Subject: Chip conveyor with coolant tank for our machining centres

We build CNC machining centres and need a chip conveyor with a coolant tank that we can ship with each one, 150 a year. It sells in the middle of the market: cost counts, but so do years of daily use in water-based coolant.

It slides into a tunnel in the machine bed, 400 mm wide, 280 mm high and 2100 mm deep, closed at the far end. Chips and coolant drop through a central slot 180 mm wide, from 400 to 2100 mm from that end. They are steel, from short chips to tangled nests, up to 120 kg an hour. They must end up in a bin with its rim at 1000 mm, and the whole thing may be 4500 mm long. An aisle runs along one side, so stay within 300 mm of the centreline there; on the other side you have 1050 mm.

We need at least 150 litres of coolant, returned at 35 l/min and 1 bar through a G3/4 port, with nothing thicker than 2 mm reaching the pump. Drains are G1. Power is 460 V, 60 Hz, three-phase, from a 20 A locking socket.

In a jam it must protect itself and try to free itself before it calls anyone. It needs an emergency stop, and nothing that moves may be within reach from the aisle except at the chip inlet and outlet. Daily cleaning must need no tools, and whatever carries the chips must be replaceable on site without welding or cutting. People will step on the tank: allow 1.3 kN. Our crane takes 550 kg with the tank drained.

You would build it in a general fabrication and machine shop with sheet, bar, machining, welding and painting equipment. Castings, forgings, pressings, mouldings, rubber, heat treatment, drives and electrics can all be bought from the usual suppliers.

**Design reasoning**

**What the tunnel, the bin and the aisle fix**

Coordinates run from the closed end (x) and the shop floor (z). The tunnel leaves no room for a drive or a tank, so both sit beyond x = 2100. The aisle puts them on the far side. The chips must then climb over a metre in little length.

There are three load cases: normal running, a jam with the drive pulling forward, and a reversal against a jam, which loads the tail.

**Choosing how to carry and lift the chips**

| Choice | Taken | Alternative | Why it loses |
|---|---|---|---|
| Carrier | hinged steel belt with cleats | screw | long curls wind round it |
| | | scraper on a fixed floor | nests ride over or wedge under the flights |
| Incline | 60° | 45° | the climb to the neck at z = 1097 takes 1097 mm of length, not 633; from the same foot the machine grows from 4064 to 4528 mm |
| Drive | at the head, far side | at the tail | no room in the tunnel |
| Tank | round the incline's foot, 1.15 m² | half that area | 150 l would stand at z = 104, up in the carrying hinges, whose undersides are at 100 |
| Tail turn | fixed hardened discs | idler sprockets | they need bearings in coolant and fines |

The trough is 368 wide and 254 high at the tail. Its skirts narrow from 276 at the top to 216 at the belt, so the 180 slot drops everything between them.

**Belt and pockets**

The belt has 144 plates at a pitch of 63, with a cleat every 315 mm. At 51 mm/s, 583 pockets an hour pass over the head. Short chips with a 40° slope lie at 20° to the belt on the incline, so a cleat 30 high and 204 long holds ½ × 30 × 82 × 204 = 0.25 l. At 1 kg/l that is about 146 kg/h. Bulk density varies widely, so this is to be tested.

Overlapping wings close the belt's sides. The rollers run on flat tracks, and hold-downs keep the belt in the bend at the foot. The returning cleats pass about 4 mm above the floor and drag nests back round the tail.

**Pull, and what happens in a jam**

The 250 W motor gives 1.4 N m at 1700 rpm. Through a 210:1 worm gearbox at 60% efficiency that is 177 N m. A six-tooth sprocket has a pitch radius of 63 mm, so the belt pull is 2.8 kN. Eight teeth would have a radius of 82 mm and cut the pull to 2.2 kN. Five would bend each hinge by 72°, and the hinges allow 62°.

A clutch in the gearbox slips at 210 N m, or 3.3 kN of pull, rising to 3.85 kN where a tooth's lever is shortest, 55 mm. A disc with 16 lobes on the head shaft pulses a sensor. When the pulses stop, the control is to reverse briefly, retry, then stop.

If one chain takes the whole pull, the head shaft sees 3.85 kN × 66 × 346 / 412 = 213 N m of bending with 210 N m of torque. On the 26 mm core under the keyway that is about 163 MPa. The reaction of the gearbox's torque arm adds a few per cent. Normalised C45 yields at 305 MPa, so a jam won't bend the shaft, but fatigue at its keyways has to be worked out before release.

Reversing can pull both runs at the tail: 7.7 kN × 31 × 311 / 342 = 217 N m on the 25 mm square axle, or 83 MPa against S235's 225.

The take-up moves 63 mm, which lengthens the belt's way by two pitches. Once it is used up, two plates must come out, but the belt opens at one pin only. A second master pin, two plates on, isn't in the model yet.

**Coolant: one level, three stages**

Trough and tank share one level through three slots in the far wall. Together they cover about 2.2 m², so 170 l stands about 77 mm deep, under the carrying run. Coolant crosses a lift-out basket with 3 mm slots, then screens with 2 and 1.5 mm slots, and reaches an immersion pump. A float switch stops the pump before it runs dry.

**Materials and processes at 150 a year**

| Pieces | Material | Process | What it asks of the shape |
|---|---|---|---|
| Casing, tank, covers, guards | S235, mostly 2 and 3 mm | laser, brake, weld, paint | flat blanks, straight folds, no tooling |
| Tracks, hold-downs, liners | S235 | laser, rolled | constant section |
| Ties, feet, bearers | S235 flat | sawn | plain lengths |
| Belt plates and wings, 64,800 a year | DC01, 2.5 mm | progressive dies | one wing per side, repeated |
| Cleats, 4,350 a year | DC01 | laser, brake | one fold, both toes open to weld |
| Belt pins | C45 rod, 8 mm | cut, ends crimped | no heads |
| Head shaft | C45 | turned, milled, ground | bearing and sprocket seats on one diameter |
| Sprockets, tail discs | C45 | turned, broached, induction hardened | round blanks; sprocket teeth milled |
| Lids | aluminium 5052 | punched, embossed | tread ribs clear of seats and edges |
| Screens, basket | stainless 304 | laser, brake | slots wider than the beam |
| Scraper flap | NBR, 4 mm | cut from sheet | flat |
| Control box and door | DC01, 1.5 mm | laser, brake, weld | folded trays |

Only the plates and wings are numerous enough to pay for dies.

**Bought in**

We buy the hollow-pin roller chain, gear motor, take-up bearings, pump, hose, sensor, float switch, sight gauge, switchgear, glands and standard fasteners. The emergency stop works through a two-channel safety relay. The main switch's shaft keeps the box door shut while the switch is on.

**Putting it together**

1. Weld tracks, guides and skirts to each side wall lying flat. Join the walls with floors, liners and ties.
2. Add the tank, leak test and paint.
3. Drop the tail axle with its discs into its saddles.
4. Slide the head shaft, with sprockets and bearings, in through the open slots.
5. Feed the belt round and close it with the master pin, through a hole in each head wall. Tension it.
6. Fit gear motor, guards, covers, lids, pump and control box. Wire, fill and run both ways.

**Check against the request**

The model that follows still lacks the second master pin and the five changes called for in this table, and all six hold up its release.

| Target | Verdict |
|---|---|
| Tunnel 400 × 280 × 2100 | met: 368 × 254; the first part to stand out is a drain socket at x = 2180 |
| Slot 180 wide, x = 400 to 2100 | met: 216 at the narrowest, open from 335 to 2400 |
| Bin rim 1000 | met: neck underside at 1097, sensor cable just below it |
| Length 4500 | met: 4064 |
| Aisle side 300, far side 1050 | met: 267 at the sensor bracket, 940 at the drain plug |
| 120 kg/h | to be tested, nests above all |
| 150 l | met: 170 l |
| 35 l/min at 1 bar, G3/4 | pump rated at 40 l/min; pressure at the port to be tested |
| Nothing thicker than 2 mm to the pump | met for coolant from the trough: 1.5 mm slots, at most 1.5 mm beside the screen. **Missed** for chips dropped through the lid's opening over the screens, which has no cover and reaches past the fine screen. A foot can catch in it too, so it needs a cover that lifts off by hand and bears the 1.3 kN step |
| G1 drains | met: one in the tank, one in the trough |
| 460 V supply, 20 A socket | met: two 250 W motors, 1.6 A with the controls, matching plug |
| Jam protection | clutch set to 210 N m, at most 3.85 kN; the reversing sequence is still to be programmed and tested |
| Emergency stop | met for the far side only: on the control box's door, which faces away from the aisle. Anyone caught at the chip outlet from the aisle can't reach it, so that side needs a second button, wired into both channels |
| No moving part within reach from the aisle | **missed**: the shaft slot and signal disc on that side are open. Every machine must be delivered with a fixed guard over them; 300 − 267 = 33 mm is left for it outside the sensor bracket, and it has to come off for tensioning the belt. The trough is open too from the tunnel's mouth at x = 2100 to 2400, where no chips drop but a hand reaches the belt, so that stretch needs a fixed cover |
| Daily cleaning without tools | met for the tank: rear lid, basket and screens lift out. Open for the tail's sump, see below |
| Years of daily use in coolant | not shown: belt, pins and chains are unpainted steel and rely on the coolant's rust inhibitor; an endurance run in coolant must show their wear and rust |
| Carrier replaceable on site | met: master pin and two connecting pins, with hand tools |
| Step of 1.3 kN | to be tested: the rear lid is 5 mm; the 3 mm front lid spans 385 beside the near wall, where I estimate stress close to yield. That is no margin under a person, so before the test it must become 5 mm thick too, which cuts the stress to (3/5)² = 36% |
| 550 kg drained | budget 410 kg; adding up the pieces gives about 492 kg, without the changes called for here; to be weighed |
| Middle-market cost | not costed: hours, dies and bought parts are to be priced before release |

One more trade-off is at the tail. The cleats clear the liner there by about 12 mm, so single small chips stay in the sump. They are cleaned out under a bolted cover, which needs a spanner and the conveyor drawn out of the tunnel. A trial must show how fast they gather; if the sump would need cleaning daily, the liner must be built up between the wings, closer to the cleats, so that they sweep it.

design.py (build123d, millimetres) builds the pieces and their assembly, and ends with product, the parts list, where each made piece names the folder of its shop programs. Its other words: bodies: what moves as one, the first standing still; joins: how the copies of a body hold; joints: a tree, each at 0 in the pose drawn; stops: copies that meet at the end of a range; loops: pins that close a linkage; couples: gears, screws, belts and cables; followers: pushed along until they touch; order: each copy with the way it comes from, and how far; show: about six seconds of the product at work; along: threaded on before the wire is fixed; pushed: stays until it is moved on; yearly: how many are made in a year; spec: the ratings, loads, sizes and flows of such a product; drives: what moves each axis; tools: tool points with their payload; unit: two parts of one bought reducer or screw; harnesses: wires and cables with their ends, holds and runs, cut to length; fills: oil, gas, sand, potting or vacuum in a vessel, not drawn. Part 1 of 5:

FILE: design.py
"""Hinged steel belt chip conveyor with coolant tank. x runs from the tail to the head; the near side is -y."""

import functools
import math

from build123d import *


# Casing. On the incline, s runs up the underside from the floor and n stands square to it.
LENGTH, HALF, SHEET = 4064, 184, 3
INSIDE = HALF - SHEET
BASE = 8  # the foot bars' thickness
ANGLE = 60
SIN, COS = math.sin(math.radians(ANGLE)), math.cos(math.radians(ANGLE))
MITRE = math.tan(math.radians(ANGLE / 2))
FOOT_X = 2888  # where the incline's underside meets the floor
TROUGH_Z, EAR_Z, EAR_L = 241, 254, 50
THROAT_X, THROAT_Z = 2400, 280
DEPTH, COVER_H, COVER_T = 168, 100, 2
NECK_X, NECK_Z, LIP_H = 3790, 1097, 28
DISCHARGE_Z, FLANGE_Z = 1168, 1407
SLIT_W, SLIT_H = 5, 22  # at the discharge's rear edge
HEAD_END = LENGTH - 2 * COVER_T
SEAM_S = NECK_Z / SIN
KNEE_S = (FLANGE_Z - DEPTH * COS) / SIN
FLOOR_JOINT_X = 2840
FLANGE_W, FLANGE_T, FLANGE_START = 30, 4, 130
FLANGE_Y = HALF + FLANGE_W / 2
COVER_BOLTS, KNEE_BOLTS, HOOD_BOLTS = (255, 820, 1240), (1295, 1450), (3560, 3790, 4020)  # s, s, x
TAB_X, TAB_Z, TAB_W = 4044, 1201, 30  # the end plate's tabs
LUG_S, LUG_T, LUG_ROOT, LUG_EYE, LUG_R, LUG_HOLE = 1050, 15, 70, (56, 200), 24, 18  # for two shackles, with the tank drained; a sling under the tail is the third point
LUG_HEEL, LUG_SNIPE = 12, 6  # the snipe clears the flange's seam
CHUTE_HALF, LEDGE_Y, LEDGE_Z = 108, 138, 229
TAIL_COVER_X, TAIL_LIP = 275, (335, 195)
TAIL_BOLT_XS, DROP_IN_PLAY = (40, 240), 1  # the tail's cover and axle go in between the walls
SKIRT_X = TAIL_COVER_X - 7
SKIRT_RELIEF, LIP_RELIEF = (100, 48, 22), (100, 18)  # lengths and heights; they clear the taut belt where it comes down from the tail
DRAIN_XS, DRAIN_Z, DRAIN_SLOT = (2405, 2495, 2585), 54, (75, 24)
FOOT_BAR = (50, 350)
FEET = [(60, 0), (1000, 0), (1950, 0), (2780, 0), (3500, 5), (3500, 725), (2950, 548), (2390, 725)]
CLEAR_M6, CLEAR_M8, CLEAR_M10 = 6.6, 9, 11
COARSE = {6: 1, 8: 1.25, 10: 1.5, 16: 2}  # pitches
TAP_DRILL = {6: 5, 8: 6.8, 10: 8.5, 16: 14}
CLINCH = {4: (7.9, 2, 5.4), 6: (11, 4, 8.7)}  # clinch nuts: diameter, height and hole
DRILL_POINT = 0.3  # its height, in diameters

PITCH, LINKS, CLEAT_EVERY, FIRST_CLEAT = 63, 144, 5, 1
PLATE_W, PLATE_T, KNUCKLES, KNUCKLE_BORE, KNUCKLE_CURL, HINGE_GAP = 244, 2.5, 7, 8.3, 285, 0.5
PLATE_TOP = KNUCKLE_BORE / 2 + PLATE_T  # above the pins
WING_Y, WING_R, WING_FAN, WING_LOW = 122.5, 37, 31, 4.5
WING_STEP, WING_RAMP, WING_FEET, WING_REACH, WING_CORNER = 3, 6.4, ((8.5, 22), (40, 50)), 18, 2
DIMPLES, DIMPLE_PITCH, DIMPLE_D, DIMPLE_H = 5, 40, 5, 1.5  # wet chips don't cling to them
CLEAT_L, CLEAT_H, CLEAT_X, CLEAT_ANGLE = 204, 30, 50, 45  # they run between the skirts
PIN_D, PIN_L, CRIMP = 8, 319, (11, 5)
CHAIN_Y, CHAIN_GAP, ROLLER_D, BUSH_D, HOLLOW_D, HOLLOW_BORE = 140, 10, 30, 15, 11.5, 8.1
LINK_H, LINK_T, LINK_PLAY = 24, 3, 0.3
CHAIN_OUT = CHAIN_Y + CHAIN_GAP / 2 + 2 * LINK_T + LINK_PLAY
OUTER_GAP = CHAIN_GAP + 2 * (LINK_T + LINK_PLAY)
CONNECTING_PIN, CONNECTING_HEAD = (HOLLOW_D - 0.05, 23), (15, 1.5)  # diameters and lengths
SPLIT_PIN_Y = 155.5
BEND_IN, BEND_OUT = 16, 62  # what a hinge allows, wings inward and wings outward
LEAD_X, MASTER = 1388.6, 73  # pin 0 lies in the trough; the master pin's number

# The way of the pins
SHAFT_X, SHAFT_Z, TEETH = 3830, 1309, 6
PITCH_R = PITCH / 2 / math.sin(math.pi / TEETH)
FEED = TEETH * PITCH / 360  # mm of belt a degree
RETURN_Z, CARRY_Z, TAIL_X = 52, 107, 110
TAIL_Z = RETURN_Z + PITCH_R
FOOT_R, KNEE_R = 500, 280
TRACK_W, TRACK_T, TRACK_PLAY, TRACK_LEAD = 48, 4, 3, (24, 5)
RETURN_TRACK_X, CARRY_TRACK_X = (170, 3760), (200, 3738)
TAIL_RAMP = (84, 6)  # the return track falls away under the tail disc
RETURN_HOLD_X, CARRY_HOLD_X, HOLD_END_Z, HOLD_LEAD = 2440, 440, 460, (70, 19)
SKIRT_LIFT, LIP_LIFT, SKIRT_END_ANGLE = 45, 18, 4  # the skirts' lips hang inside the wings
SIDE_PLAY, CHAIN_GUIDE, CHAIN_GUIDE_LEAD = 1.5, (140, 8), (30, 8)  # the pins' ends run along the guides
RETURN_GUIDE_XS, CARRY_GUIDE_XS, GUIDE_SS = (260, 1200, 2100), (560, 1400, 2240), (600, 1130)
LINER_T, LINER_GAP = 2, 41
TAIL_LINER = (PITCH_R + LINER_GAP, 105, 266)  # inner radius, first and last angle
FOOT_LINER = (FOOT_R + CARRY_Z - RETURN_Z + LINER_GAP, -88, ANGLE - 92)
NECK_LINER = (KNEE_R - LINER_GAP - LINER_T, 76, ANGLE + 84)
TIE, TIE_XS, TIE_SS = (40, 6), (400, 900, 1400, 1900, 2400), (400, 800, 1200)
TAIL_TUBE_D, TAIL_TUBE_WALL, TAIL_DISC_T, TAIL_DISC_LEAD = 42.4, 3.2, 8, (4, 1)
TAIL_DISC_D = 2 * PITCH_R - ROLLER_D - 0.2
AXLE, AXLE_PLAY, AXLE_PIN = 25, 0.5, (6, 40)  # square bar
SADDLE_W, SADDLE_FLOOR, SADDLE_T = 66, 20, 20
AXLE_PIN_Y, SADDLE_Y = CHAIN_Y + (TAIL_DISC_T + AXLE_PIN[0] + AXLE_PLAY) / 2, INSIDE - SADDLE_T / 2
AXLE_HOLES = ((SADDLE_Y, CLEAR_M8 + 1), (AXLE_PIN_Y, AXLE_PIN[0]))

# Head: x and z from the shaft's axis
SHAFT_D, DRIVE_D, FIT = 30, 28, 0.02
KEY_W, KEY_H, KEY_SEAT, KEY_ROOF, KEY_CHAMFER = 8, 7, 4, 3.3, 0.4  # DIN 6885
KEYWAY_R = 0.5  # against cracks in the quench
SPROCKET_KEY_L, DRIVE_KEY_L = 56, 80
TOOTH_W, TIP_R, TIP_HALF, SEAT_R, SEAT_OUT = 8.5, 73, 7, 16, 0.7  # DIN 8196, with pitch line clearance; TIP_HALF in degrees
HUB_D, HUB_L, HUB_FILLET, SET_SCREW_AT, SET_SCREW_L, TOOTH_LEAD = 60, 60, 1, 26, 12, (8, 1.2)
END_THREAD, END_SINK, SHOULDER_R, DOWEL_D, DOWEL_L, DOWEL_DEEP = 25, 11, 0.4, 4, 16, 13
END_WASHER = (42, CLEAR_M10, 5)
BEARING_Y, TAKE_UP = 206, (-20, 43)
UCT = dict(high=102, floors=89, groove=12, body=57, thick=28, boss=37, rear=43, nose=70, nose_high=56, window=(16, 37), web=10, hole=22)  # UCT206
INSERT_RIM, INSERT_L, INSERT_SHORT = 39.7, 38.1, 15.9
SLOT_W, SLOT_HOLES = 40, [(156, -40), (156, 40)]  # the near slot is open, like the discharge and the signal disc: they are guarded where the conveyor is set up
PIN_HOLE_D, PIN_HOLE_ANGLE = 16, 35  # the master pin passes here with the take-up set right back
GUIDE_X, GUIDE_Z, GUIDE_PLAY = (-130, 121), (52, 68), 0.5  # the play is a side's, and allows for welding
BRACKET_T, BRACKET_W, BRACKET_SCREW, BRACKET_THREAD = 10, 44, (202, 60), 20
ROD_X, ROD_L, ROD_D, ROD_PITCH, ROD_NUT = 44, 120, 16, 2, (35, 30, 15)
DISC_Y, DISC_D, DISC_T, LOBES, NOTCH_R, NOTCH_DEEP, DOWEL_AT = -250, 140, 5, 16, 7, 6, 10.5
SENSOR_X, SENSOR_D, SENSOR_L, SENSOR_SEAT = -72, 18, 65, 8
CARRIER_X, CARRIER_HALF, CARRIER_T = (-110, -16), 51, 6
CARRIER_SCREWS, ANGLE_SCREWS = [(-26, -26), (-26, 26)], [(-100, -41), (-100, 41)]
CARRIER_Y = -BEARING_Y - UCT["thick"] / 2
CHAIN_GUARD_X, CHAIN_GUARD_L, CHAIN_GUARD_SPAN, CHAIN_GUARD_Z = 18, 280, 250, 77
FLAP_T, FLAP_TOP, FLAP_YS, FLAP_SCREW_Z = 4, 1205, (-135, -45, 45, 135), NECK_Z + 18
FLAP_SPACER, FLAP_HOLE = (13, CLEAR_M6, SHEET), 14  # the squeezed rubber has room to bulge
# Worm gearbox 075 and motor IEC 71 B14
GEAR_RATIO, SLIP_TORQUE = 210, 210  # the clutch slips at a belt pull of 3.3 kN
GEAR_Y, GEAR_CENTRES, GEAR_HUB, GEAR_SIDE, GEAR_SPIGOT, GEAR_CIRCLE, GEAR_FLANGE_X = 299, 75, 120, 57, 95, 115, -178
CLUTCH_L, CLUTCH_SPRING, CLUTCH_LAND, CLUTCH_NUT = 24, (90, 46, 3.5, 4.75), 0.6, (65, 10)  # two disc springs, each pressed from 6 to this height: 10.5 kN
MOTOR_D, MOTOR_L, MOTOR_FLANGE, MOTOR_SPIGOT, MOTOR_CIRCLE, MOTOR_SHAFT, COWL_L = 138, 213, 105, 70, 85, 14, 60
TORQUE_T, TORQUE_X, TORQUE_PIN_D, TORQUE_PIN_L, TORQUE_PIN_LEAD, TORQUE_PAD = 6, -170, 20, 64, 1.5, (70, 136, 10)
GUARD_X, GUARD_Y, GUARD_Z, GUARD_GAP, ROOF_Y = (3380, 4040), 455, 1157, 9, HALF + FLANGE_W + 2
GUARD_LUG, GUARD_LUG_STEP, GUARD_THREAD = (64, 30, 15), (34, 12), 18
GUARD_BOLT_Y, GUARD_BOLT_SPAN, ROOF_BOLT_X = 233, 140, 3595

# Tank
TANK_X, TANK_Y, TANK_H = (2320, 3565), (-181, 911), 178
TANK_TOP, TANK_FLOOR = BASE + TANK_H, BASE + SHEET
LID_T, REAR_LID_T, LID_SPLIT_X = 3, 5, 2780
LID_TOP = TANK_TOP + LID_T
TREAD_PITCH, TREAD_L, TREAD_W, REAR_TREAD_W, TREAD_H = 60, 27, 4, 5, 1.5
WINDOW_X, WINDOW_Y = (2960, 3520), (520, 700)
SCREEN_X, SCREEN_Y = sum(WINDOW_X) / 2, sum(WINDOW_Y) / 2
SCREEN_L, SCREEN_H, SCREEN_T, SCREEN_LIP, SCREEN_APART = 538, 179, 1.5, 26, 14
SCREEN_GUIDE, SCREEN_GROOVE = (20, 30), (10, 3)
SPOUT_W, SPOUT_L, SPOUT_RAMP, SPOUT_Z = 256, 35, (46, 45), DRAIN_Z - DRAIN_SLOT[1] / 2  # the ramp's length and angle
BASKET, BASKET_PLAY, BASKET_SLOT, BASKET_PITCH = (300, 400, 150), 1.5, 3, 12
MOUTH, SILL_Z = (262, 45), 73
NEST_H, NEST_FLARE, BASKET_GUIDE_W, BASKET_STOP_W = 100, (15, 26), 80, 280  # what stands round the basket
BASKET_AT = (DRAIN_XS[1], HALF + SPOUT_L + BASKET_PLAY + BASKET[1] / 2)
JOINT_ANGLE, LEDGE = 30, (15, 5)  # under the joint of the lids, and along the casing
PARTITION_X = LID_SPLIT_X + JOINT_ANGLE / 2
BEARER, BEARER_YS, WINDOW_BEARER_Y = (5, 40), (210, WINDOW_Y[0] - 20), WINDOW_Y[1] + 20
LID_TAB, LID_EDGE = (30, 40, 6), 18
LID_SCREWS = [(x, TANK_Y[0] + LID_EDGE, 90) for x in (3060, 3500)] + [(TANK_X[1] - LID_EDGE, 365, 0)] + [(x, TANK_Y[1] - LID_EDGE, 90) for x in (2840, 3500)]
LID_RESTS = [(TANK_X[0] + LID_EDGE, y, 0) for y in (690, 860)]
SEAT_D, SEAT_T = 160, 6  # the plates under pump and float switch
SEAT_TOP = LID_TOP + SEAT_T
PUMP_AT, PUMP_D, PUMP_UP, PUMP_DEEP = (3213, 330), 150, 298, 150
PUMP_FLANGE, PUMP_FLANGE_T, PUMP_SPIGOT, PUMP_CIRCLE = 130, 10, 100, 115  # EN 12157
PORT_REACH, PORT_Z = 90, 32
G34, G34_PITCH, G1, G1_PITCH = 26.44, 1.814, 33.25, 2.309  # ISO 228
ELBOW, ELBOW_AXIS, ELBOW_GAP, BARB_L = 28, 17, 2, 28
HOSE_D, HOSE_BORE, OUTLET_Z = 27, 19, 585
HOSE_X = PUMP_AT[0] - PORT_REACH - ELBOW_GAP - ELBOW_AXIS
OUTLET_X = HOSE_X - ELBOW_AXIS - ELBOW_GAP
OUTLET_D, OUTLET_L, OUTLET_ARM = 36, 44, (56, 6)
FLOAT_AT, FLOAT_CIRCLE, FLOAT_STEM, FLOAT_RISE = (3272, 12), 130, 150, 20
FILLER_AT, FILLER_D, FILLER_H, FILLER_NECK = (3000, 290), 140, 58, 80
GAUGE_X, GAUGE_Z, GAUGE_CENTRES, GAUGE_GUARD, GAUGE_GUARD_APART = 3328, 98, 127, (5, 25, 170), 54
TANK_DRAIN_X, TROUGH_DRAIN_X, DRAIN_D, DRAIN_L, DRAIN_HOLE, SOCKET_CHAMFER = 3480, 2200, 40, 22, 32, 0.3
SOCKET_Z = BASE + DRAIN_D / 2
PLUG_AT, PLUG_D, PLUG_L = (2875, 479), 56, 130

# Control box
BOX_X, BOX_Y, BOX_Z = 3048, 270, 862  # the middle of its back
BOX_W, BOX_H, BOX_D, BOX_T = 500, 300, 120, 1.5
DOOR_GAP, DOOR_RIM, SEAL_T, SEAL_GAP, SEAL_W = 1.5, 15, 3, 2, 10
STAND_AT, STAND_W, STAND_H, STAND_T = (890, 102), 94, 160, 4  # s and n
BOX_BAR, BOX_BAR_VS, BOX_BOLTS = (430, 25, 12), (-85, 5), 400
PANEL_W, PANEL_H, PANEL_T, PANEL_V, PANEL_SCREWS, SPACER_D, SPACER_L = 478, 274, 2, 7, (462, 230), 14, 12
RAIL_L, RAIL_U, RAIL_VS, RAIL_SCREWS, RAIL_H = 400, -35, (57, -72), 300, 7.5  # EN 60715, 35 x 7.5
FIRST_U, DEVICE_PITCH, ENTRY_Z = -212.5, 50, 20  # the devices' columns; where wires enter, above the rail
DEVICE_HIGH = {"Isolator": 70, "Motor breaker": 90, "Control breaker": 85, "Contactor": 58, "Power supply": 90, "Logic relay": 90, "Safety relay": 90,
               "Selector contacts": 38, "Stop contacts": 38, "Reset contacts": 38}
CONTACTOR_NOSE, CONTACTOR_DEEP, COIL_ENTRY_Z = 35, 73, 62
ISOLATOR_DEEP, ISOLATOR_HUB, SWITCH_SHAFT_D, SWITCH_PIN, SWITCH_PIN_Z = 56, (14, 12), 6, (2.5, 12), -7  # the cross pin lies so far behind the door's face
DUCT_W, DUCT_H, DUCT_T, FINGER_PITCH, FINGER_SLOT, FINGER_ROOT = 20, 50, 1.2, 12.5, 5.5, 10
DUCT_STARTS, DUCT_VS, SIDE_DUCT_U, DUCT_SCREW_IN = (-37.5, 52.5), (132, -18), 187.5, 35
HINGE_U, HINGE_VS, HINGE_W, DOOR_OPEN = BOX_W / 2 + 8, (-115, 115), BOX_D - 13, 110
STAY_AT, STAY_L, STAY_W, STAY_PLAY = (158, 98), 220, 20, 0.6  # the door stay's pivot: u and w
STAY_BAR, STAY_RAIL_W, STAY_RAIL_END, STAY_OVERRUN = (105, 25, 12), 32, 15, 2
STAY_BUSH_D, STAY_BUSH_HEAD, STAY_BUSH_CHAMFER = 10, (14, 6), 0.3
LOCK_U, KEEPER = 42 - BOX_W / 2, (18, 30, 4)
DEVICE_V, SELECTOR_US, RESET_U, STOP_U, DEVICE_HOLE, RESET_STROKE = -60, (156, 118), 80, 35, 22.5, 4
BLOCK_W, BLOCK_ENTRY, LOOM_V, LOOM_DS = 30, 30, -120, (10, 7, 4.5)  # the loom thins from tie to tie
GLAND_US, GLAND_W, GLAND_D, SUPPLY_GLAND_D = {"supply": FIRST_U, "pump": -170, "motor": 35, "float": 70, "sensor": 105}, 43, 16, 20
TERMINAL_W, TERMINAL_H, STUD_L, STUD_FLANGE, RING_LUG = 6.2, 47.7, 12, 0.8, 0.8
BACK_STUD, FRAME_STUD_U = (85, -135), 165
SUPPLY_D, POWER_D, SIGNAL_D, MOUNT = 11.4, 8, 5.2, (24, 10, 5)  # the cables, and the bridges that they are tied to

LOW = (Align.CENTER, Align.CENTER, Align.MIN)
HIGH = (Align.CENTER, Align.CENTER, Align.MAX)
TO_NEAR, TO_FAR, TO_HEAD, TO_TAIL, DOWN = Rot(90, 0, 0), Rot(-90, 0, 0), Rot(0, 90, 0), Rot(0, -90, 0), Rot(180, 0, 0)  # where a piece's z points
OUTWARD = {-1: TO_NEAR, 1: TO_FAR}
SIDES = (-1, 1)


def slope(s, n):
    """x and z of a point of the incline."""
    return FOOT_X + s * COS - n * SIN, s * SIN + n * COS


def level(n, z):
    """The point at height z that lies n inside the incline's underside."""
    return slope((z - n * COS) / SIN, n)


def polar(r, degrees, about=(0, 0)):
    return about[0] + r * math.cos(math.radians(degrees)), about[1] + r * math.sin(math.radians(degrees))


def corners(w, h):
    return [(a * w / 2, b * h / 2) for a in SIDES for b in SIDES]


def bolt_circle(d, about=(0, 0)):
    return [polar(d / 2, a, about) for a in (45, 135, 225, 315)]


FOOT_CENTRE = (level(CARRY_Z - BASE, CARRY_Z)[0] - FOOT_R * MITRE, CARRY_Z + FOOT_R)
CARRY_KNEE = (level(CARRY_Z - BASE, SHAFT_Z + PITCH_R)[0] + KNEE_R * MITRE, SHAFT_Z + PITCH_R - KNEE_R)
RETURN_KNEE = (level(RETURN_Z - BASE, SHAFT_Z - PITCH_R)[0] + KNEE_R * MITRE, SHAFT_Z - PITCH_R - KNEE_R)
KNEE_X = level(DEPTH, FLANGE_Z)[0]
PIN_HOLE = polar(PITCH_R, PIN_HOLE_ANGLE, (TAKE_UP[0], 0))


def belt_way(landing):
    """The pins' way, as a function of the distance from where the belt lands on its track behind the tail. Radii are positive where the wings point outward."""
    bends = [((landing, CARRY_Z + KNEE_R), -KNEE_R), (FOOT_CENTRE, -FOOT_R), (CARRY_KNEE, KNEE_R), ((SHAFT_X, SHAFT_Z), PITCH_R),
             (RETURN_KNEE, -KNEE_R), (FOOT_CENTRE, FOOT_R + CARRY_Z - RETURN_Z), ((TAIL_X, TAIL_Z), PITCH_R)]
    following = bends[1:] + bends[:1]
    runs = [(math.atan2(b[1] - a[1], b[0] - a[0]) + math.asin((rb - ra) / math.dist(a, b)), math.sqrt(math.dist(a, b) ** 2 - (rb - ra) ** 2)) for (a, ra), (b, rb) in zip(bends, following)]
    legs = [(centre, r, heading, run, abs(r) * (math.copysign(1, r) * (heading - after) % math.tau)) for (centre, r), (heading, run), (after, _) in zip(following, runs, runs[1:] + runs[:1])]

    def point(s):
        for (x, z), r, heading, run, arc in legs * 2:
            if s <= run + arc:
                h, short = heading - max(s - run, 0) / r, min(s - run, 0)
                return x - r * math.sin(h) + short * math.cos(h), z + r * math.cos(h) + short * math.sin(h)
            s -= run + arc

    return point


@functools.cache
def belt_pins(turn=0):
    """x and z of each pin once the head shaft has turned so far. The slack behind the tail takes up the sprockets' chordal action."""
    teeth, rest = divmod(turn, 360 // TEETH)
    if teeth:
        return belt_pins(rest)[teeth:] + belt_pins(rest)[:teeth]
    near, far = TAIL_X + 3 * PITCH, TAIL_X + 9 * PITCH
    while far - near > 1e-3:
        landing = (near + far) / 2
        point, s = belt_way(landing), LEAD_X + FEED * turn - landing
        pins = [point(s)]
        for _ in range(LINKS):
            while abs(miss := PITCH - math.dist(pins[-1], point(s))) > 1e-6:
                s += miss
            pins.append(point(s))
        near, far = (near, landing) if pins[-1][0] > pins[0][0] else (landing, far)
    return pins[:-1]


@functools.cache
def belt_tilts(turn=0):
    """Each plate's angle about y."""
    pins = belt_pins(turn)
    return [-math.degrees(math.atan2(b[1] - a[1], b[0] - a[0])) for a, b in zip(pins, pins[1:] + pins[:1])]


def belt_bend(k, turn=0):
    """How far the hinge at pin k is bent, wings outward."""
    return (belt_tilts(turn)[k] - belt_tilts(turn)[k - 1] + 180) % 360 - 180


def folded(points, t, radii=None):
    """The section of a bent strip. Its metal lies to the left of the line through points; the inner radii are t unless given."""
    points = [Vector(p) for p in points]
    ways = [(b - a).normalized() for a, b in zip(points, points[1:])]
    lefts = [Vector(-w.Y, w.X) for w in ways]
    back = [p + (a + b) * (t / (1 + a.dot(b))) for p, a, b in zip(points, lefts[:1] + lefts, lefts + lefts[-1:])]
    turns_left = [a.cross(b).Z > 0 for a, b in zip(ways, ways[1:])]
    radii = radii or [t] * len(turns_left)
    with BuildSketch() as section:
        with BuildLine():
            FilletPolyline(*points, radius=[r + t * left for r, left in zip(radii, turns_left)])
            FilletPolyline(*back, radius=[r + t * (not left) for r, left in zip(radii, turns_left)])
            Line(points[0], back[0])
            Line(points[-1], back[-1])
        make_face()
    return section.sketch


def outline(*points):
    with BuildSketch() as face:
        with BuildLine():
            Polyline(*points, close=True)
        make_face()
    return face.sketch


def between(u0, u1, v0, v1):
    return outline((u0, v0), (u1, v0), (u1, v1), (u0, v1))


def block(length, width, height, holes=(), d=0):
    """A sawn flat or a cut plate that stands on z = 0."""
    with BuildPart() as piece:
        Box(length, width, height, align=LOW)
        if holes:
            with Locations(*holes):
                Hole(d / 2)
    return piece.part


def ring(d, bore, height):
    with BuildPart() as piece:
        Cylinder(d / 2, height, align=LOW)
        if bore:
            Hole(bore / 2)
    return piece.part


def drill_point(d, depth):
    """The room that a drill leaves, from z = 0 down."""
    with BuildPart() as room:
        with BuildSketch(Plane.XZ):
            add(outline((0, 0), (0, -depth - DRILL_POINT * d), (d / 2, -depth), (d / 2, 0)))
        revolve()
    return room.part


def tap_drill_depth(d, thread):
    return thread + 4 * COARSE[d]


def blind_thread(d, thread):
    with BuildPart() as room:
        add(drill_point(TAP_DRILL[d], tap_drill_depth(d, thread)))
        Cylinder(d / 2, thread, align=HIGH)
    return room.part


def other_hand(piece):
    with BuildPart() as mirrored:
        add(piece)
        mirror(about=Plane.XZ, mode=Mode.REPLACE)
    return mirrored.part


# ---------------------------------------------------------------- casing
# Pieces that follow the casing's side outline have its x and z, and their middle at y = 0.


def make_near_side_wall():
    with BuildPart() as wall:
        with BuildSketch(Plane.XZ):
            add(outline((0, BASE), level(0, BASE), slope(SEAM_S, 0), slope(SEAM_S, DEPTH), level(DEPTH, THROAT_Z), (THROAT_X, THROAT_Z), (THROAT_X, TROUGH_Z),
                        (EAR_L, TROUGH_Z), (EAR_L, EAR_Z), (0, EAR_Z)))
        extrude(amount=SHEET / 2, both=True)
    return wall.part


def make_far_side_wall():
    with BuildPart() as wall:
        add(make_near_side_wall())
        with BuildSketch(Plane.XZ):  # coolant leaves level with the belt's return run
            with Locations(*[(x, DRAIN_Z) for x in DRAIN_XS]):
                SlotOverall(*DRAIN_SLOT)
            with Locations((TROUGH_DRAIN_X, SOCKET_Z)):
                Circle(DRAIN_HOLE / 2)
        extrude(amount=SHEET, both=True, mode=Mode.SUBTRACT)
    return wall.part


def make_head_wall():
    with BuildPart() as wall:
        with BuildSketch(Plane.XZ):
            add(outline(slope(SEAM_S, 0), (NECK_X, NECK_Z), (NECK_X, DISCHARGE_Z + SLIT_H), (NECK_X + SLIT_W, DISCHARGE_Z + SLIT_H), (NECK_X + SLIT_W, DISCHARGE_Z),
                        (HEAD_END, DISCHARGE_Z), (HEAD_END, FLANGE_Z), (KNEE_X, FLANGE_Z), slope(SEAM_S, DEPTH)))
            with Locations((SHAFT_X + TAKE_UP[0] - SHAFT_D / 2, SHAFT_Z)):  # the shaft goes in here
                SlotOverall(2 * (LENGTH - SHAFT_X), SLOT_W, align=(Align.MIN, Align.CENTER), mode=Mode.SUBTRACT)
            with Locations((SHAFT_X, SHAFT_Z)):
                with Locations(*SLOT_HOLES, *[(CHAIN_GUARD_X + e * CHAIN_GUARD_SPAN / 2, CHAIN_GUARD_Z) for e in SIDES]):
                    Circle(CLEAR_M8 / 2, mode=Mode.SUBTRACT)
                with Locations(PIN_HOLE):
                    Circle(PIN_HOLE_D / 2, mode=Mode.SUBTRACT)
            with Locations((TAB_X, TAB_Z)):
                Circle(CLEAR_M8 / 2, mode=Mode.SUBTRACT)
        extrude(amount=SHEET / 2, both=True)
    return wall.part


def across(section, width=2 * INSIDE):
    with BuildPart() as piece:
        with BuildSketch(Plane.XZ):
            add(section)
        extrude(amount=width / 2, both=True)
    return piece.part


def make_trough_floor():
    return across(folded([(0, EAR_Z), (0, BASE), (FLOOR_JOINT_X, BASE)], SHEET))


def make_incline_floor():
    with BuildPart() as floor:
        add(across(folded([(FLOOR_JOINT_X, BASE), level(0, BASE), slope(SEAM_S, 0), (NECK_X, NECK_Z), (NECK_X, NECK_Z + LIP_H)], SHEET)))
        with Locations(*[Pos(NECK_X, y, FLAP_SCREW_Z) * TO_HEAD for y in FLAP_YS]):
            Hole(CLEAR_M6 / 2, SHEET)
    return floor.part


def liner(r, start, end):
    """Rolled sheet that the cleats sweep, about its own centre"""
    with BuildPart() as piece:
        with BuildSketch(Plane.XY.rotated((0, -end, 0))):
            add(between(r, r + LINER_T, -INSIDE, INSIDE))
        revolve(axis=Axis.Y, revolution_arc=end - start)
    return piece.part


def feathered(size, *floors):
    """Where a liner runs out on a floor its back is ground to a feather edge, which leaves no step to catch a slug. floors: their angles."""
    with BuildPart() as piece:
        add(liner(*size))
        for angle in floors:
            split(bisect_by=Plane.XY.rotated((0, -angle, 0)).offset(-size[0]))
    return piece.part


def make_tail_liner():
    return feathered(TAIL_LINER, 0)


def make_foot_liner():
    return feathered(FOOT_LINER, 0, ANGLE)


def make_neck_liner():
    return liner(*NECK_LINER)


def run_section(z, lift, t, start, end_z=None, end_x=None, lead=None, end_lead=None):
    """A strip whose underside lies lift above the pins of the run at height z. It ends on the incline at end_z, or in the head at end_x.
    Leads, by length and rise, bend its ends away from the rollers, which also run backward to clear a jam."""
    n, away = z - BASE + lift, math.copysign(1, lift)
    points, radii = [(start, z + lift), level(n, z + lift)], [FOOT_R + CARRY_Z - z - lift - t]
    if lead:
        points, radii = [(start - lead[0], z + lift + away * lead[1]), *points], [lead[0] if lead == HOLD_LEAD else t, *radii]
    if end_z:
        s = (end_z - n * COS) / SIN
        points += [slope(s, n), *([slope(s + end_lead[0], n + away * end_lead[1])] if end_lead else [])]
    else:
        top = SHAFT_Z + lift + (PITCH_R if z == CARRY_Z else -PITCH_R)
        points += [level(n, top), *([(end_x - end_lead[0], top), (end_x, top + away * end_lead[1])] if end_lead else [(end_x, top)])]
        radii += [KNEE_R + lift]
    return folded(points, t, radii + [t] * bool(end_lead))


def make_return_track():
    return across(run_section(RETURN_Z, -ROLLER_D / 2 - TRACK_T, TRACK_T, RETURN_TRACK_X[0], end_x=RETURN_TRACK_X[1], lead=TAIL_RAMP, end_lead=TRACK_LEAD), TRACK_W)


def make_carry_track():
    return across(run_section(CARRY_Z, -ROLLER_D / 2 - TRACK_T, TRACK_T, CARRY_TRACK_X[0], end_x=CARRY_TRACK_X[1]), TRACK_W)


def make_return_hold_down():
    return across(run_section(RETURN_Z, ROLLER_D / 2 + TRACK_PLAY, TRACK_T, RETURN_HOLD_X, HOLD_END_Z, lead=TRACK_LEAD, end_lead=TRACK_LEAD), TRACK_W)


def make_carry_hold_down():
    return across(run_section(CARRY_Z, ROLLER_D / 2 + TRACK_PLAY, TRACK_T, CARRY_HOLD_X, HOLD_END_Z, lead=HOLD_LEAD, end_lead=TRACK_LEAD), TRACK_W)


def make_chain_guide():
    """It keeps the wings off the tracks' edges. Its back lies on the wall at y = 0"""
    (length, thick), (run, fall), face = CHAIN_GUIDE, CHAIN_GUIDE_LEAD, PIN_L / 2 + SIDE_PLAY - INSIDE
    with BuildPart() as guide:
        with BuildSketch():
            add(outline((0, 0), (0, face), (length / 2 - run, face), (length / 2, face + fall), (length / 2, 0)))
            mirror(about=Plane.YZ)
        extrude(amount=thick / 2, both=True)
    return guide.part


def make_incline_skirt():
    """It roofs the chain from the throat, over the knee, to the inner guard"""
    with BuildPart() as skirt:
        add(across(run_section(CARRY_Z, SKIRT_LIFT, LINER_T, THROAT_X, end_x=SHAFT_X), INSIDE - CHUTE_HALF))
        split(bisect_by=Plane(Pos(CARRY_KNEE[0], 0, CARRY_KNEE[1]) * Rot(0, -SKIRT_END_ANGLE, 0) * TO_TAIL))
    return skirt.part


def make_skirt_lip():  # it hangs from the incline skirt's edge
    return across(run_section(CARRY_Z, LIP_LIFT, SKIRT_LIFT - LIP_LIFT, THROAT_X, end_x=SHAFT_X + TAKE_UP[0]), SHEET)


def make_skirt_end():
    """It closes the room under an infeed skirt against chips that slide back"""
    low = CARRY_Z + SKIRT_LIFT + LINER_T
    with BuildPart() as end:
        with BuildSketch(Plane.YZ):
            add(outline((CHUTE_HALF + 1, low), (INSIDE, low), (INSIDE, LEDGE_Z), (LEDGE_Y + 1, LEDGE_Z)))
        extrude(amount=SHEET / 2, both=True)
    return end.part


def make_far_infeed_skirt():
    knee, low = CARRY_Z + SKIRT_LIFT, CARRY_Z + LIP_LIFT
    (relief, rear, front), (lead, rise) = SKIRT_RELIEF, LIP_RELIEF
    with BuildPart() as skirt:
        with BuildSketch(Plane.YZ):
            add(folded([(INSIDE, LEDGE_Z), (LEDGE_Y, LEDGE_Z), (CHUTE_HALF, knee), (CHUTE_HALF, low)], SHEET))
        extrude(amount=THROAT_X - SKIRT_X)
        with BuildSketch(Plane((0, CHUTE_HALF, knee), x_dir=(1, 0, 0), z_dir=(0, knee - LEDGE_Z, LEDGE_Y - CHUTE_HALF))):
            add(outline((0, -SKIRT_LIFT), (relief, -SKIRT_LIFT), (relief, front), (0, rear)))
        extrude(amount=knee - low, both=True, mode=Mode.SUBTRACT)
        with BuildSketch(Plane.XZ.offset(-CHUTE_HALF)):
            add(outline((relief, low), (relief + lead, low), (relief, low + rise)))
        extrude(amount=-SHEET, mode=Mode.SUBTRACT)
    return skirt.part


def make_near_infeed_skirt():
    return other_hand(make_far_infeed_skirt())


def make_tail_cover():
    fall, run = TROUGH_Z - TAIL_LIP[1], TAIL_LIP[0] - TAIL_COVER_X
    lip = math.hypot(run, fall)
    shoulder = (TROUGH_Z - LEDGE_Z - SHEET) * lip / fall
    root, tip = LEDGE_Y - 1, LEDGE_Y - 2 - (LEDGE_Z - TAIL_LIP[1]) * (LEDGE_Y - CHUTE_HALF) / (LEDGE_Z - CARRY_Z - SKIRT_LIFT)
    with BuildPart() as cover:
        add(across(folded([TAIL_LIP, (TAIL_COVER_X, TROUGH_Z), (SHEET + DROP_IN_PLAY, TROUGH_Z)], SHEET), 2 * (INSIDE - DROP_IN_PLAY)))
        with Locations(*TAIL_BOLTS):
            Hole(CLEAR_M8 / 2 - 0.5, SHEET)
        with BuildSketch(Plane((TAIL_COVER_X, 0, TROUGH_Z), x_dir=(run, 0, -fall), z_dir=(fall, 0, run))):  # the lip narrows between the skirts
            for side in SIDES:
                add(outline(*[(d, side * y) for d, y in ((shoulder, root), (lip, tip), (lip, HALF), (shoulder, HALF))]))
        extrude(amount=2 * SHEET, both=True, mode=Mode.SUBTRACT)
    return cover.part


def make_throat_plate():
    return across(between(THROAT_X, level(DEPTH + COVER_H - 10, THROAT_Z)[0], THROAT_Z - SHEET, THROAT_Z))


def make_cross_tie():
    return block(TIE[0], 2 * INSIDE, TIE[1])


def make_foot_bar():
    return block(*FOOT_BAR, BASE)


def saddle_blank():
    slot = (AXLE + AXLE_PLAY) / 2
    with BuildSketch() as face:
        add(between(-SADDLE_W / 2, SADDLE_W / 2, -AXLE / 2 - SADDLE_FLOOR, AXLE / 2))
        add(between(-slot, slot, -AXLE / 2, AXLE / 2), mode=Mode.SUBTRACT)
        chamfer(face.vertices().group_by(Axis.Y)[-1], 2)
    return across(face.sketch, SADDLE_T)


def make_tail_saddle():
    """The axle's end lies in it, about the origin; its floor is tapped M8"""
    with BuildPart() as saddle:
        add(saddle_blank())
        Hole(4)
    return saddle.part


def make_tail_axle():
    with BuildPart() as axle:
        Box(AXLE, 2 * (INSIDE - DROP_IN_PLAY), AXLE)
        for y, d in AXLE_HOLES:
            with GridLocations(0, 2 * y, 1, 2):
                Hole(d / 2)
    return axle.part


def make_tail_tube():  # it sits on the axle's corners and keeps the discs apart
    return ring(TAIL_TUBE_D, TAIL_TUBE_D - 2 * TAIL_TUBE_WALL, 2 * CHAIN_Y - TAIL_DISC_T)


def make_tail_disc():
    """The chain's rollers run round half of its hardened rim; turned over on the axle, it offers the other half"""
    (run, fall), r, face = TAIL_DISC_LEAD, TAIL_DISC_D / 2, TAIL_DISC_T / 2
    with BuildPart() as disc:
        with BuildSketch(Plane.XZ):
            add(outline((0, -face), (r - run, -face), (r, fall - face), (r, face - fall), (r - run, face), (0, face)))
        revolve()
        with BuildSketch():
            RectangleRounded(AXLE + AXLE_PLAY, AXLE + AXLE_PLAY, KEYWAY_R)
        extrude(amount=face, both=True, mode=Mode.SUBTRACT)
    return disc.part


def make_incline_flange():
    with BuildPart() as bar:
        add(across(between(FLANGE_START, SEAM_S, -FLANGE_T, 0), FLANGE_W))
        with Locations(*[(s, 0) for s in COVER_BOLTS]):
            Hole(CLEAR_M8 / 2)
    return bar.part


def make_head_flange():
    with BuildPart() as bar:
        add(across(folded([(HEAD_END, FLANGE_Z), (KNEE_X, FLANGE_Z), slope(SEAM_S, DEPTH)], FLANGE_T), FLANGE_W))
        with Locations(*[INCLINE * Pos(s, 0, DEPTH) for s in KNEE_BOLTS], *[Pos(x, 0, FLANGE_Z) for x in HOOD_BOLTS]):
            Hole(CLEAR_M8 / 2, FLANGE_T)
    return bar.part


def make_lifting_lug():
    """x stands off the wall, y is the incline's n. Its shoulder is welded under the flange, which takes the sling's pull along the incline."""
    under, clear = DEPTH - FLANGE_T, LUG_EYE[0] - LUG_R
    with BuildPart() as lug:
        with BuildSketch() as shape:
            add(outline((0, LUG_ROOT), (LUG_HEEL, LUG_ROOT), polar(LUG_R, -29, LUG_EYE), (clear, LUG_EYE[1]), (clear, under), (LUG_SNIPE, under), (0, under - LUG_SNIPE)))
            fillet(shape.vertices().sort_by_distance((clear, under))[0], clear - FLANGE_W)
            with Locations(LUG_EYE):
                Circle(LUG_R)
                Circle(LUG_HOLE / 2, mode=Mode.SUBTRACT)
        extrude(amount=LUG_T / 2, both=True)
    return lug.part


# ---------------------------------------------------------------- covers and guards


def hat(start, end, bolts, start_lean=0.0, end_lean=0.0):
    """A cover of hat section along x, its flanges on z = 0. The ends of its sides lean; top and flanges are cut square."""
    edge, side, bend = HALF + FLANGE_W, HALF - COVER_T, 2 * COVER_T

    def cut(x, lean):
        top = x + lean * (COVER_H - bend)
        return [(x, 0), *([(x, bend), (x + lean * bend, bend), (top, COVER_H - bend)] if lean else []), (top, COVER_H)]

    with BuildPart() as cover:
        with BuildSketch(Plane.YZ.offset(start - COVER_H)):
            add(folded([(-edge, 0), (-side, 0), (-side, COVER_H - COVER_T), (side, COVER_H - COVER_T), (side, 0), (edge, 0)], COVER_T))
        extrude(amount=end - start + 2 * COVER_H)
        add(across(outline(*cut(end, end_lean), *cut(start, start_lean)[::-1]), 2 * edge), mode=Mode.INTERSECT)
        with Locations(*[(x, s * FLANGE_Y) for x in bolts for s in SIDES]):
            Hole(CLEAR_M8 / 2 + 0.5)
    return cover.part


def make_incline_cover():
    return hat((THROAT_Z - DEPTH * COS) / SIN + 1, SEAM_S - 1, COVER_BOLTS, start_lean=-COS / SIN)


def make_hood_knee():
    return hat(SEAM_S + 1, KNEE_S, KNEE_BOLTS, end_lean=MITRE)


def make_hood_top():
    return hat(0, LENGTH - COVER_T - KNEE_X, [x - KNEE_X for x in HOOD_BOLTS], start_lean=-MITRE)


def make_end_plate():
    """Its outer face lies at x = 0, its lower edge at z = 0."""
    edge, reach, z = HALF + COVER_T, TAB_X - TAB_W / 2 - LENGTH, TAB_Z - DISCHARGE_Z
    with BuildPart() as plate:
        with BuildSketch(Plane.YZ):
            add(between(-edge, edge, 0, FLANGE_Z + COVER_H - DISCHARGE_Z))
            with Locations((-edge, z), (edge, z)):  # bend reliefs
                Rectangle(6 * COVER_T, TAB_W + 3 * COVER_T, mode=Mode.SUBTRACT)
        extrude(amount=-COVER_T)
        with BuildSketch(Plane.XY.offset(z)):
            add(folded([(reach, -edge), (0, -edge), (0, edge), (reach, edge)], COVER_T))
        extrude(amount=TAB_W / 2, both=True)
        with Locations(Pos(TAB_X - LENGTH, 0, z) * TO_NEAR):
            Hole(CLEAR_M8 / 2)
    return plate.part


def make_inner_guard():
    """Covers the chain over a sprocket. Its back lies on the wall at y = 0, its bolts at z = 0"""
    top = PITCH_R + SKIRT_LIFT + LINER_T + SHEET - CHAIN_GUARD_Z
    with BuildPart() as guard:
        with BuildSketch(Plane.YZ):
            add(folded([(0, -14), (0, top), (CHUTE_HALF - INSIDE, top)], SHEET))
        extrude(amount=CHAIN_GUARD_L / 2, both=True)
        with Locations(*[Pos(e * CHAIN_GUARD_SPAN / 2, 0, 0) * TO_FAR for e in SIDES]):
            Hole(CLEAR_M8 / 2)
    return guard.part


def make_scraper_flap():
    """It strips the chips that hang from the returning cleats, just clear of them. Its screws lie along y at z = 0."""
    with BuildPart() as flap:
        with BuildSketch(Plane.YZ):
            add(between(1 - INSIDE, INSIDE - 1, -11, FLAP_TOP - FLAP_SCREW_Z))
            with Locations(*[(y, 0) for y in FLAP_YS]):
                Circle(FLAP_HOLE / 2, mode=Mode.SUBTRACT)
        extrude(amount=-FLAP_T)
    return flap.part


def make_flap_spacer():  # the bolts tighten on steel, with the rubber squeezed by a quarter
    return ring(*FLAP_SPACER)


def make_flap_bar():  # tapped M6
    return block(20, 2 * INSIDE - 12, 6, [(0, y) for y in FLAP_YS], 6)


def make_drive_guard():
    (rear, front), top = GUARD_X, FLANGE_Z + COVER_T
    with BuildPart() as guard:
        with BuildSketch(Plane.XY.offset(GUARD_Z)):
            add(folded([(front, HALF + GUARD_GAP), (front, GUARD_Y), (rear, GUARD_Y), (rear, ROOF_Y)], COVER_T))
        extrude(amount=top - GUARD_Z)
        with BuildSketch(Plane.YZ.offset(front)):  # clears the flange
            add(between(HALF, ROOF_Y, FLANGE_Z - 2 * FLANGE_T, top))
        extrude(amount=-COVER_T, mode=Mode.SUBTRACT)
        with Locations(*GUARD_BOLTS[:2]):
            Hole(CLEAR_M8 / 2 + 0.5, COVER_T)
        with BuildSketch(Plane.YZ.offset(rear)):  # the motor's air
            with Locations((GEAR_Y + 10, SHAFT_Z - GEAR_CENTRES)):
                with GridLocations(14, 0, 10, 1):
                    SlotOverall(110, 6, rotation=90)
        extrude(amount=COVER_T, mode=Mode.SUBTRACT)
    return guard.part


def make_guard_roof():
    with BuildPart() as roof:
        with BuildSketch() as plan:
            add(between(*GUARD_X, ROOF_Y, GUARD_Y))
            fillet(plan.vertices().group_by(Axis.Y)[-1], 2 * COVER_T)
            with Locations((ROOF_BOLT_X, GUARD_BOLT_Y)):
                Circle(CLEAR_M8 / 2 + 0.5, mode=Mode.SUBTRACT)
        extrude(amount=COVER_T)
    return roof.part


def guard_lug_blank():
    """Its foot, on the wall at -y, is set back to pass the flange and the end plate's tab."""
    (length, high, thick), (step, back), wall = GUARD_LUG, GUARD_LUG_STEP, HALF - GUARD_BOLT_Y
    with BuildPart() as blank:
        with BuildSketch(Plane.YZ):
            add(between(wall, wall + length, -high, 0))
            add(between(wall, wall + step, -back, 0), mode=Mode.SUBTRACT)
        extrude(amount=thick / 2, both=True)
    return blank.part


def make_guard_lug():  # tapped M8, so that the guard is bolted from outside
    with BuildPart() as lug:
        add(guard_lug_blank())
        add(blind_thread(8, GUARD_THREAD), mode=Mode.SUBTRACT)
    return lug.part


def make_hole_plug():
    """Its head seats at z = 0, and its fingers catch behind the wall"""
    shank, barb = PIN_HOLE_D / 2 - 0.1, PIN_HOLE_D / 2 + 0.35
    with BuildPart() as plug:
        with BuildSketch(Plane.XZ):
            add(outline((0, 0), (shank - 1.1, 0), (shank - 1.1, -9), (shank - 0.5, -9), (barb, -SHEET - 0.8), (shank, -SHEET - 0.1), (shank, 0), (10, 0), (10, 1.2), (8, 1.5), (0, 1.5)))
        revolve()
        with PolarLocations(shank, 6):
            Box(4, 1.8, 9, align=HIGH, mode=Mode.SUBTRACT)
    return plug.part


# ---------------------------------------------------------------- belt
# A link's pieces have their origin on its rear pin; x points to the front pin, z to the carrying side.

DIMPLE_PLACES = [(PITCH / 2, (k - DIMPLES // 2) * DIMPLE_PITCH) for k in range(DIMPLES)]


def hinge_plate():
    edge = math.sqrt((PLATE_TOP + HINGE_GAP) ** 2 - (KNUCKLE_BORE / 2) ** 2)
    step, middle = (PLATE_W + HINGE_GAP) / KNUCKLES, PLATE_TOP - PLATE_T / 2
    with BuildPart() as plate:
        with Locations((PITCH / 2, 0, middle)):
            Box(PITCH - 2 * edge, PLATE_W, PLATE_T)
        for first, x, way in ((0, 0, -1), (1, PITCH, 1)):  # staggered knuckles, curled under
            with BuildSketch(Plane.YZ.offset(x)) as tongues:
                with Locations(*[((k - KNUCKLES // 2) * step, middle) for k in range(first, KNUCKLES, 2)]):
                    Rectangle(step - HINGE_GAP, PLATE_T)
            extrude(amount=-way * edge)
            revolve(tongues.sketch.faces(), Axis((x, 0, 0), (0, way, 0)), KNUCKLE_CURL)
    return plate.part


def make_belt_plate():
    with BuildPart() as plate:
        add(hinge_plate())
        for z, mode in ((PLATE_TOP, Mode.ADD), (PLATE_TOP - PLATE_T, Mode.SUBTRACT)):
            with Locations(*[(x, y, z) for x, y in DIMPLE_PLACES]):
                Cone(DIMPLE_D / 2 + DIMPLE_H, DIMPLE_D / 2, DIMPLE_H, align=LOW, mode=mode)
    return plate.part


def make_far_belt_wing():
    """Its rear half lies inside the front half of the wing that follows. Each half is welded to the plate by a foot."""
    root = PLATE_TOP + 2 * PLATE_T
    heel = WING_LOW * math.tan(math.radians(WING_FAN))
    with BuildPart() as wing:
        with BuildSketch():
            add(folded([(-WING_R, WING_Y), ((PITCH - WING_RAMP) / 2, WING_Y), ((PITCH + WING_RAMP) / 2, WING_Y + WING_STEP), (PITCH + WING_R, WING_Y + WING_STEP)], PLATE_T))
        extrude(amount=WING_R)
        with BuildSketch(Plane.XZ) as side:
            with BuildLine():
                a = CenterArc((0, 0), WING_R, 90, WING_FAN)
                b = CenterArc((PITCH, 0), WING_R, 90 - WING_FAN, WING_FAN)
                Polyline(a @ 1, (-heel, WING_LOW), (PITCH + heel, WING_LOW), b @ 0)
                Line(b @ 1, a @ 0)
            make_face()
            fillet(side.vertices().sort_by(Axis.Y)[:4], WING_CORNER)
            for rear, front in WING_FEET:  # the feet and their reliefs
                add(between(rear - PLATE_T, front + PLATE_T, 0, root + PLATE_T / 2), mode=Mode.SUBTRACT)
                with Locations((rear - PLATE_T / 2, root + PLATE_T / 2), (front + PLATE_T / 2, root + PLATE_T / 2)):
                    Circle(PLATE_T / 2, mode=Mode.SUBTRACT)
        extrude(amount=-CHAIN_Y, mode=Mode.INTERSECT)
        for (rear, front), y in zip(WING_FEET, (WING_Y, WING_Y + WING_STEP)):
            with BuildSketch(Plane.YZ.offset(rear)):
                add(folded([(y - WING_REACH, PLATE_TOP), (y + PLATE_T, PLATE_TOP), (y + PLATE_T, root + PLATE_T)], PLATE_T))
            extrude(amount=front - rear)
    return wing.part


def make_near_belt_wing():
    return other_hand(make_far_belt_wing())


def make_belt_cleat():
    """An inverted V, welded along both toes: its sloping back props its face in a jam. The back is"""
    angle, crest = math.radians(CLEAT_ANGLE), 2 * PLATE_T
    apex, toe = PLATE_TOP + CLEAT_H + crest / math.tan(angle / 2) - crest, PLATE_TOP + PLATE_T * math.sin(angle)
    return across(folded([(CLEAT_X, PLATE_TOP), (CLEAT_X, apex), (CLEAT_X - (apex - toe) * math.tan(angle), toe)], PLATE_T), CLEAT_L)


def make_belt_pin():
    """Along z; both ends are crimped flat outside the chains."""
    with BuildPart() as pin:
        Cylinder(PIN_D / 2, 2 * CHAIN_OUT)
        with BuildSketch(Plane.XY.offset(CHAIN_OUT), Plane.XY.offset(-PIN_L / 2)):
            SlotOverall(*CRIMP)
        extrude(amount=PIN_L / 2 - CHAIN_OUT)
    return pin.part


def make_belt_master_pin():
    with BuildPart() as pin:
        Cylinder(PIN_D / 2, PIN_L)
        chamfer(pin.edges().filter_by(GeomType.CIRCLE), 0.5)
        with Locations(*[Pos(0, 0, s * SPLIT_PIN_Y) * TO_NEAR for s in SIDES]):
            Hole(1)
    return pin.part


def chain_link(gap, rounds, bore):
    """Two side plates gap apart; rounds: diameter and length of what joins them at each pin."""
    with BuildPart() as link:
        with BuildSketch(Plane.XZ.offset(gap / 2), Plane.XZ.offset(-gap / 2 - LINK_T)):
            with Locations((PITCH / 2, 0)):
                SlotCenterToCenter(PITCH, LINK_H)
        extrude(amount=LINK_T)
        with Locations(TO_NEAR, Pos(PITCH, 0, 0) * TO_NEAR):
            for d, length in rounds:
                Cylinder(d / 2, length)
            Hole(bore / 2)
    return link.part


def make_chain_inner_link():
    return chain_link(CHAIN_GAP, [(BUSH_D, CHAIN_GAP), (ROLLER_D, CHAIN_GAP - 2 * LINK_PLAY)], HOLLOW_D + 0.2)


def make_chain_outer_link():
    return chain_link(OUTER_GAP, [(HOLLOW_D, OUTER_GAP)], HOLLOW_BORE)

def make_chain_connecting_link():  # an outer link with one riveted pin; the chain opens at its other end
    with BuildPart() as link:
        add(make_chain_outer_link())
        with Locations(TO_NEAR):
            Hole(HOLLOW_D / 2)
    return link.part


def make_chain_connecting_pin():  # along z, with its head on z = 0; the master pin's washer keeps it in
    with BuildPart() as pin:
        Cylinder(CONNECTING_HEAD[0] / 2, CONNECTING_HEAD[1], align=LOW)
        with Locations(DOWN):
            Cylinder(CONNECTING_PIN[0] / 2, CONNECTING_PIN[1], align=LOW)
        Hole(HOLLOW_BORE / 2)
    return pin.part


def make_split_pin():
    """ISO 1234 2 x 16, opened; along z through the middle of the master pin."""
    with BuildPart() as pin:
        Cylinder(0.9, PIN_D + 2)
        with Locations(Pos(0, 0, PIN_D / 2 + 2.2) * TO_NEAR):
            Cylinder(1.8, 1.7)
            Hole(0.9)
        with Locations(*[Pos(0, 0, -PIN_D / 2 - 0.6) * Rot(0, 120 * s, 0) for s in SIDES]):
            Box(0.9, 1.7, 7, align=LOW)
    return pin.part


# ---------------------------------------------------------------- head shaft, take-up and drive

SHAFT_NEAR, SHAFT_SHOULDER, SHAFT_FAR = DISC_Y + DISC_T / 2, GEAR_Y - GEAR_HUB / 2, GEAR_Y + GEAR_HUB / 2 + CLUTCH_L - 2
SPROCKET_KEY_Y = CHAIN_Y + TOOTH_W / 2 - HUB_L / 2
SET_SCREWS = {90: SHAFT_D / 2 - KEY_SEAT + KEY_H, 0: SHAFT_D / 2}  # by their angles, the radii at which they bear: on the key, and on the shaft
KEYWAYS = [(-SPROCKET_KEY_Y, SHAFT_D, SPROCKET_KEY_L), (SPROCKET_KEY_Y, SHAFT_D, SPROCKET_KEY_L), (GEAR_Y, DRIVE_D, DRIVE_KEY_L)]


def make_head_shaft():
    """Along y, keyways up; both ends are tapped M10."""
    r, drive = (SHAFT_D - FIT) / 2, (DRIVE_D - FIT) / 2
    with BuildPart() as shaft:
        with BuildSketch() as half:
            add(outline((0, SHAFT_NEAR), (r - 1, SHAFT_NEAR), (r, SHAFT_NEAR + 1), (r, SHAFT_SHOULDER), (drive, SHAFT_SHOULDER), (drive, SHAFT_FAR - 1), (drive - 1, SHAFT_FAR), (0, SHAFT_FAR)))
            fillet(half.vertices().sort_by_distance((drive, SHAFT_SHOULDER))[0], SHOULDER_R)
        revolve(axis=Axis.Y)
        for y, d, length in KEYWAYS:
            with Locations((0, y, d / 2 - KEY_SEAT)):
                add(parallel_key(length), mode=Mode.SUBTRACT)
        with Locations(Pos(0, SHAFT_NEAR, 0) * TO_NEAR, Pos(0, SHAFT_FAR, 0) * TO_FAR):
            add(blind_thread(10, END_THREAD), mode=Mode.SUBTRACT)
            Cone(0, END_SINK / 2, END_SINK / 2, align=HIGH, mode=Mode.SUBTRACT)
        with Locations(Pos(DOWEL_AT, SHAFT_NEAR, 0) * TO_NEAR):
            add(drill_point(DOWEL_D, DOWEL_DEEP), mode=Mode.SUBTRACT)
    return shaft.part


def keyed_bore(d):
    with BuildSketch() as bore:
        Circle(d / 2)
        RectangleRounded(KEY_W, d / 2 + KEY_ROOF, KEYWAY_R, align=(Align.CENTER, Align.MIN))
    return bore.sketch


def sprocket_teeth():
    half = 180 / TEETH
    with BuildSketch() as teeth:
        with BuildLine():
            for k in range(TEETH):
                a = 90 + 2 * half * k
                seat = CenterArc(polar(PITCH_R + SEAT_OUT, a), SEAT_R, a + 240, -120)
                TangentArc(seat @ 0, polar(TIP_R, a - half + TIP_HALF), tangent=-(seat % 0))
                TangentArc(seat @ 1, polar(TIP_R, a + half - TIP_HALF), tangent=seat % 1)
                CenterArc((0, 0), TIP_R, a + half - TIP_HALF, 2 * TIP_HALF)
        make_face()
    return teeth.sketch
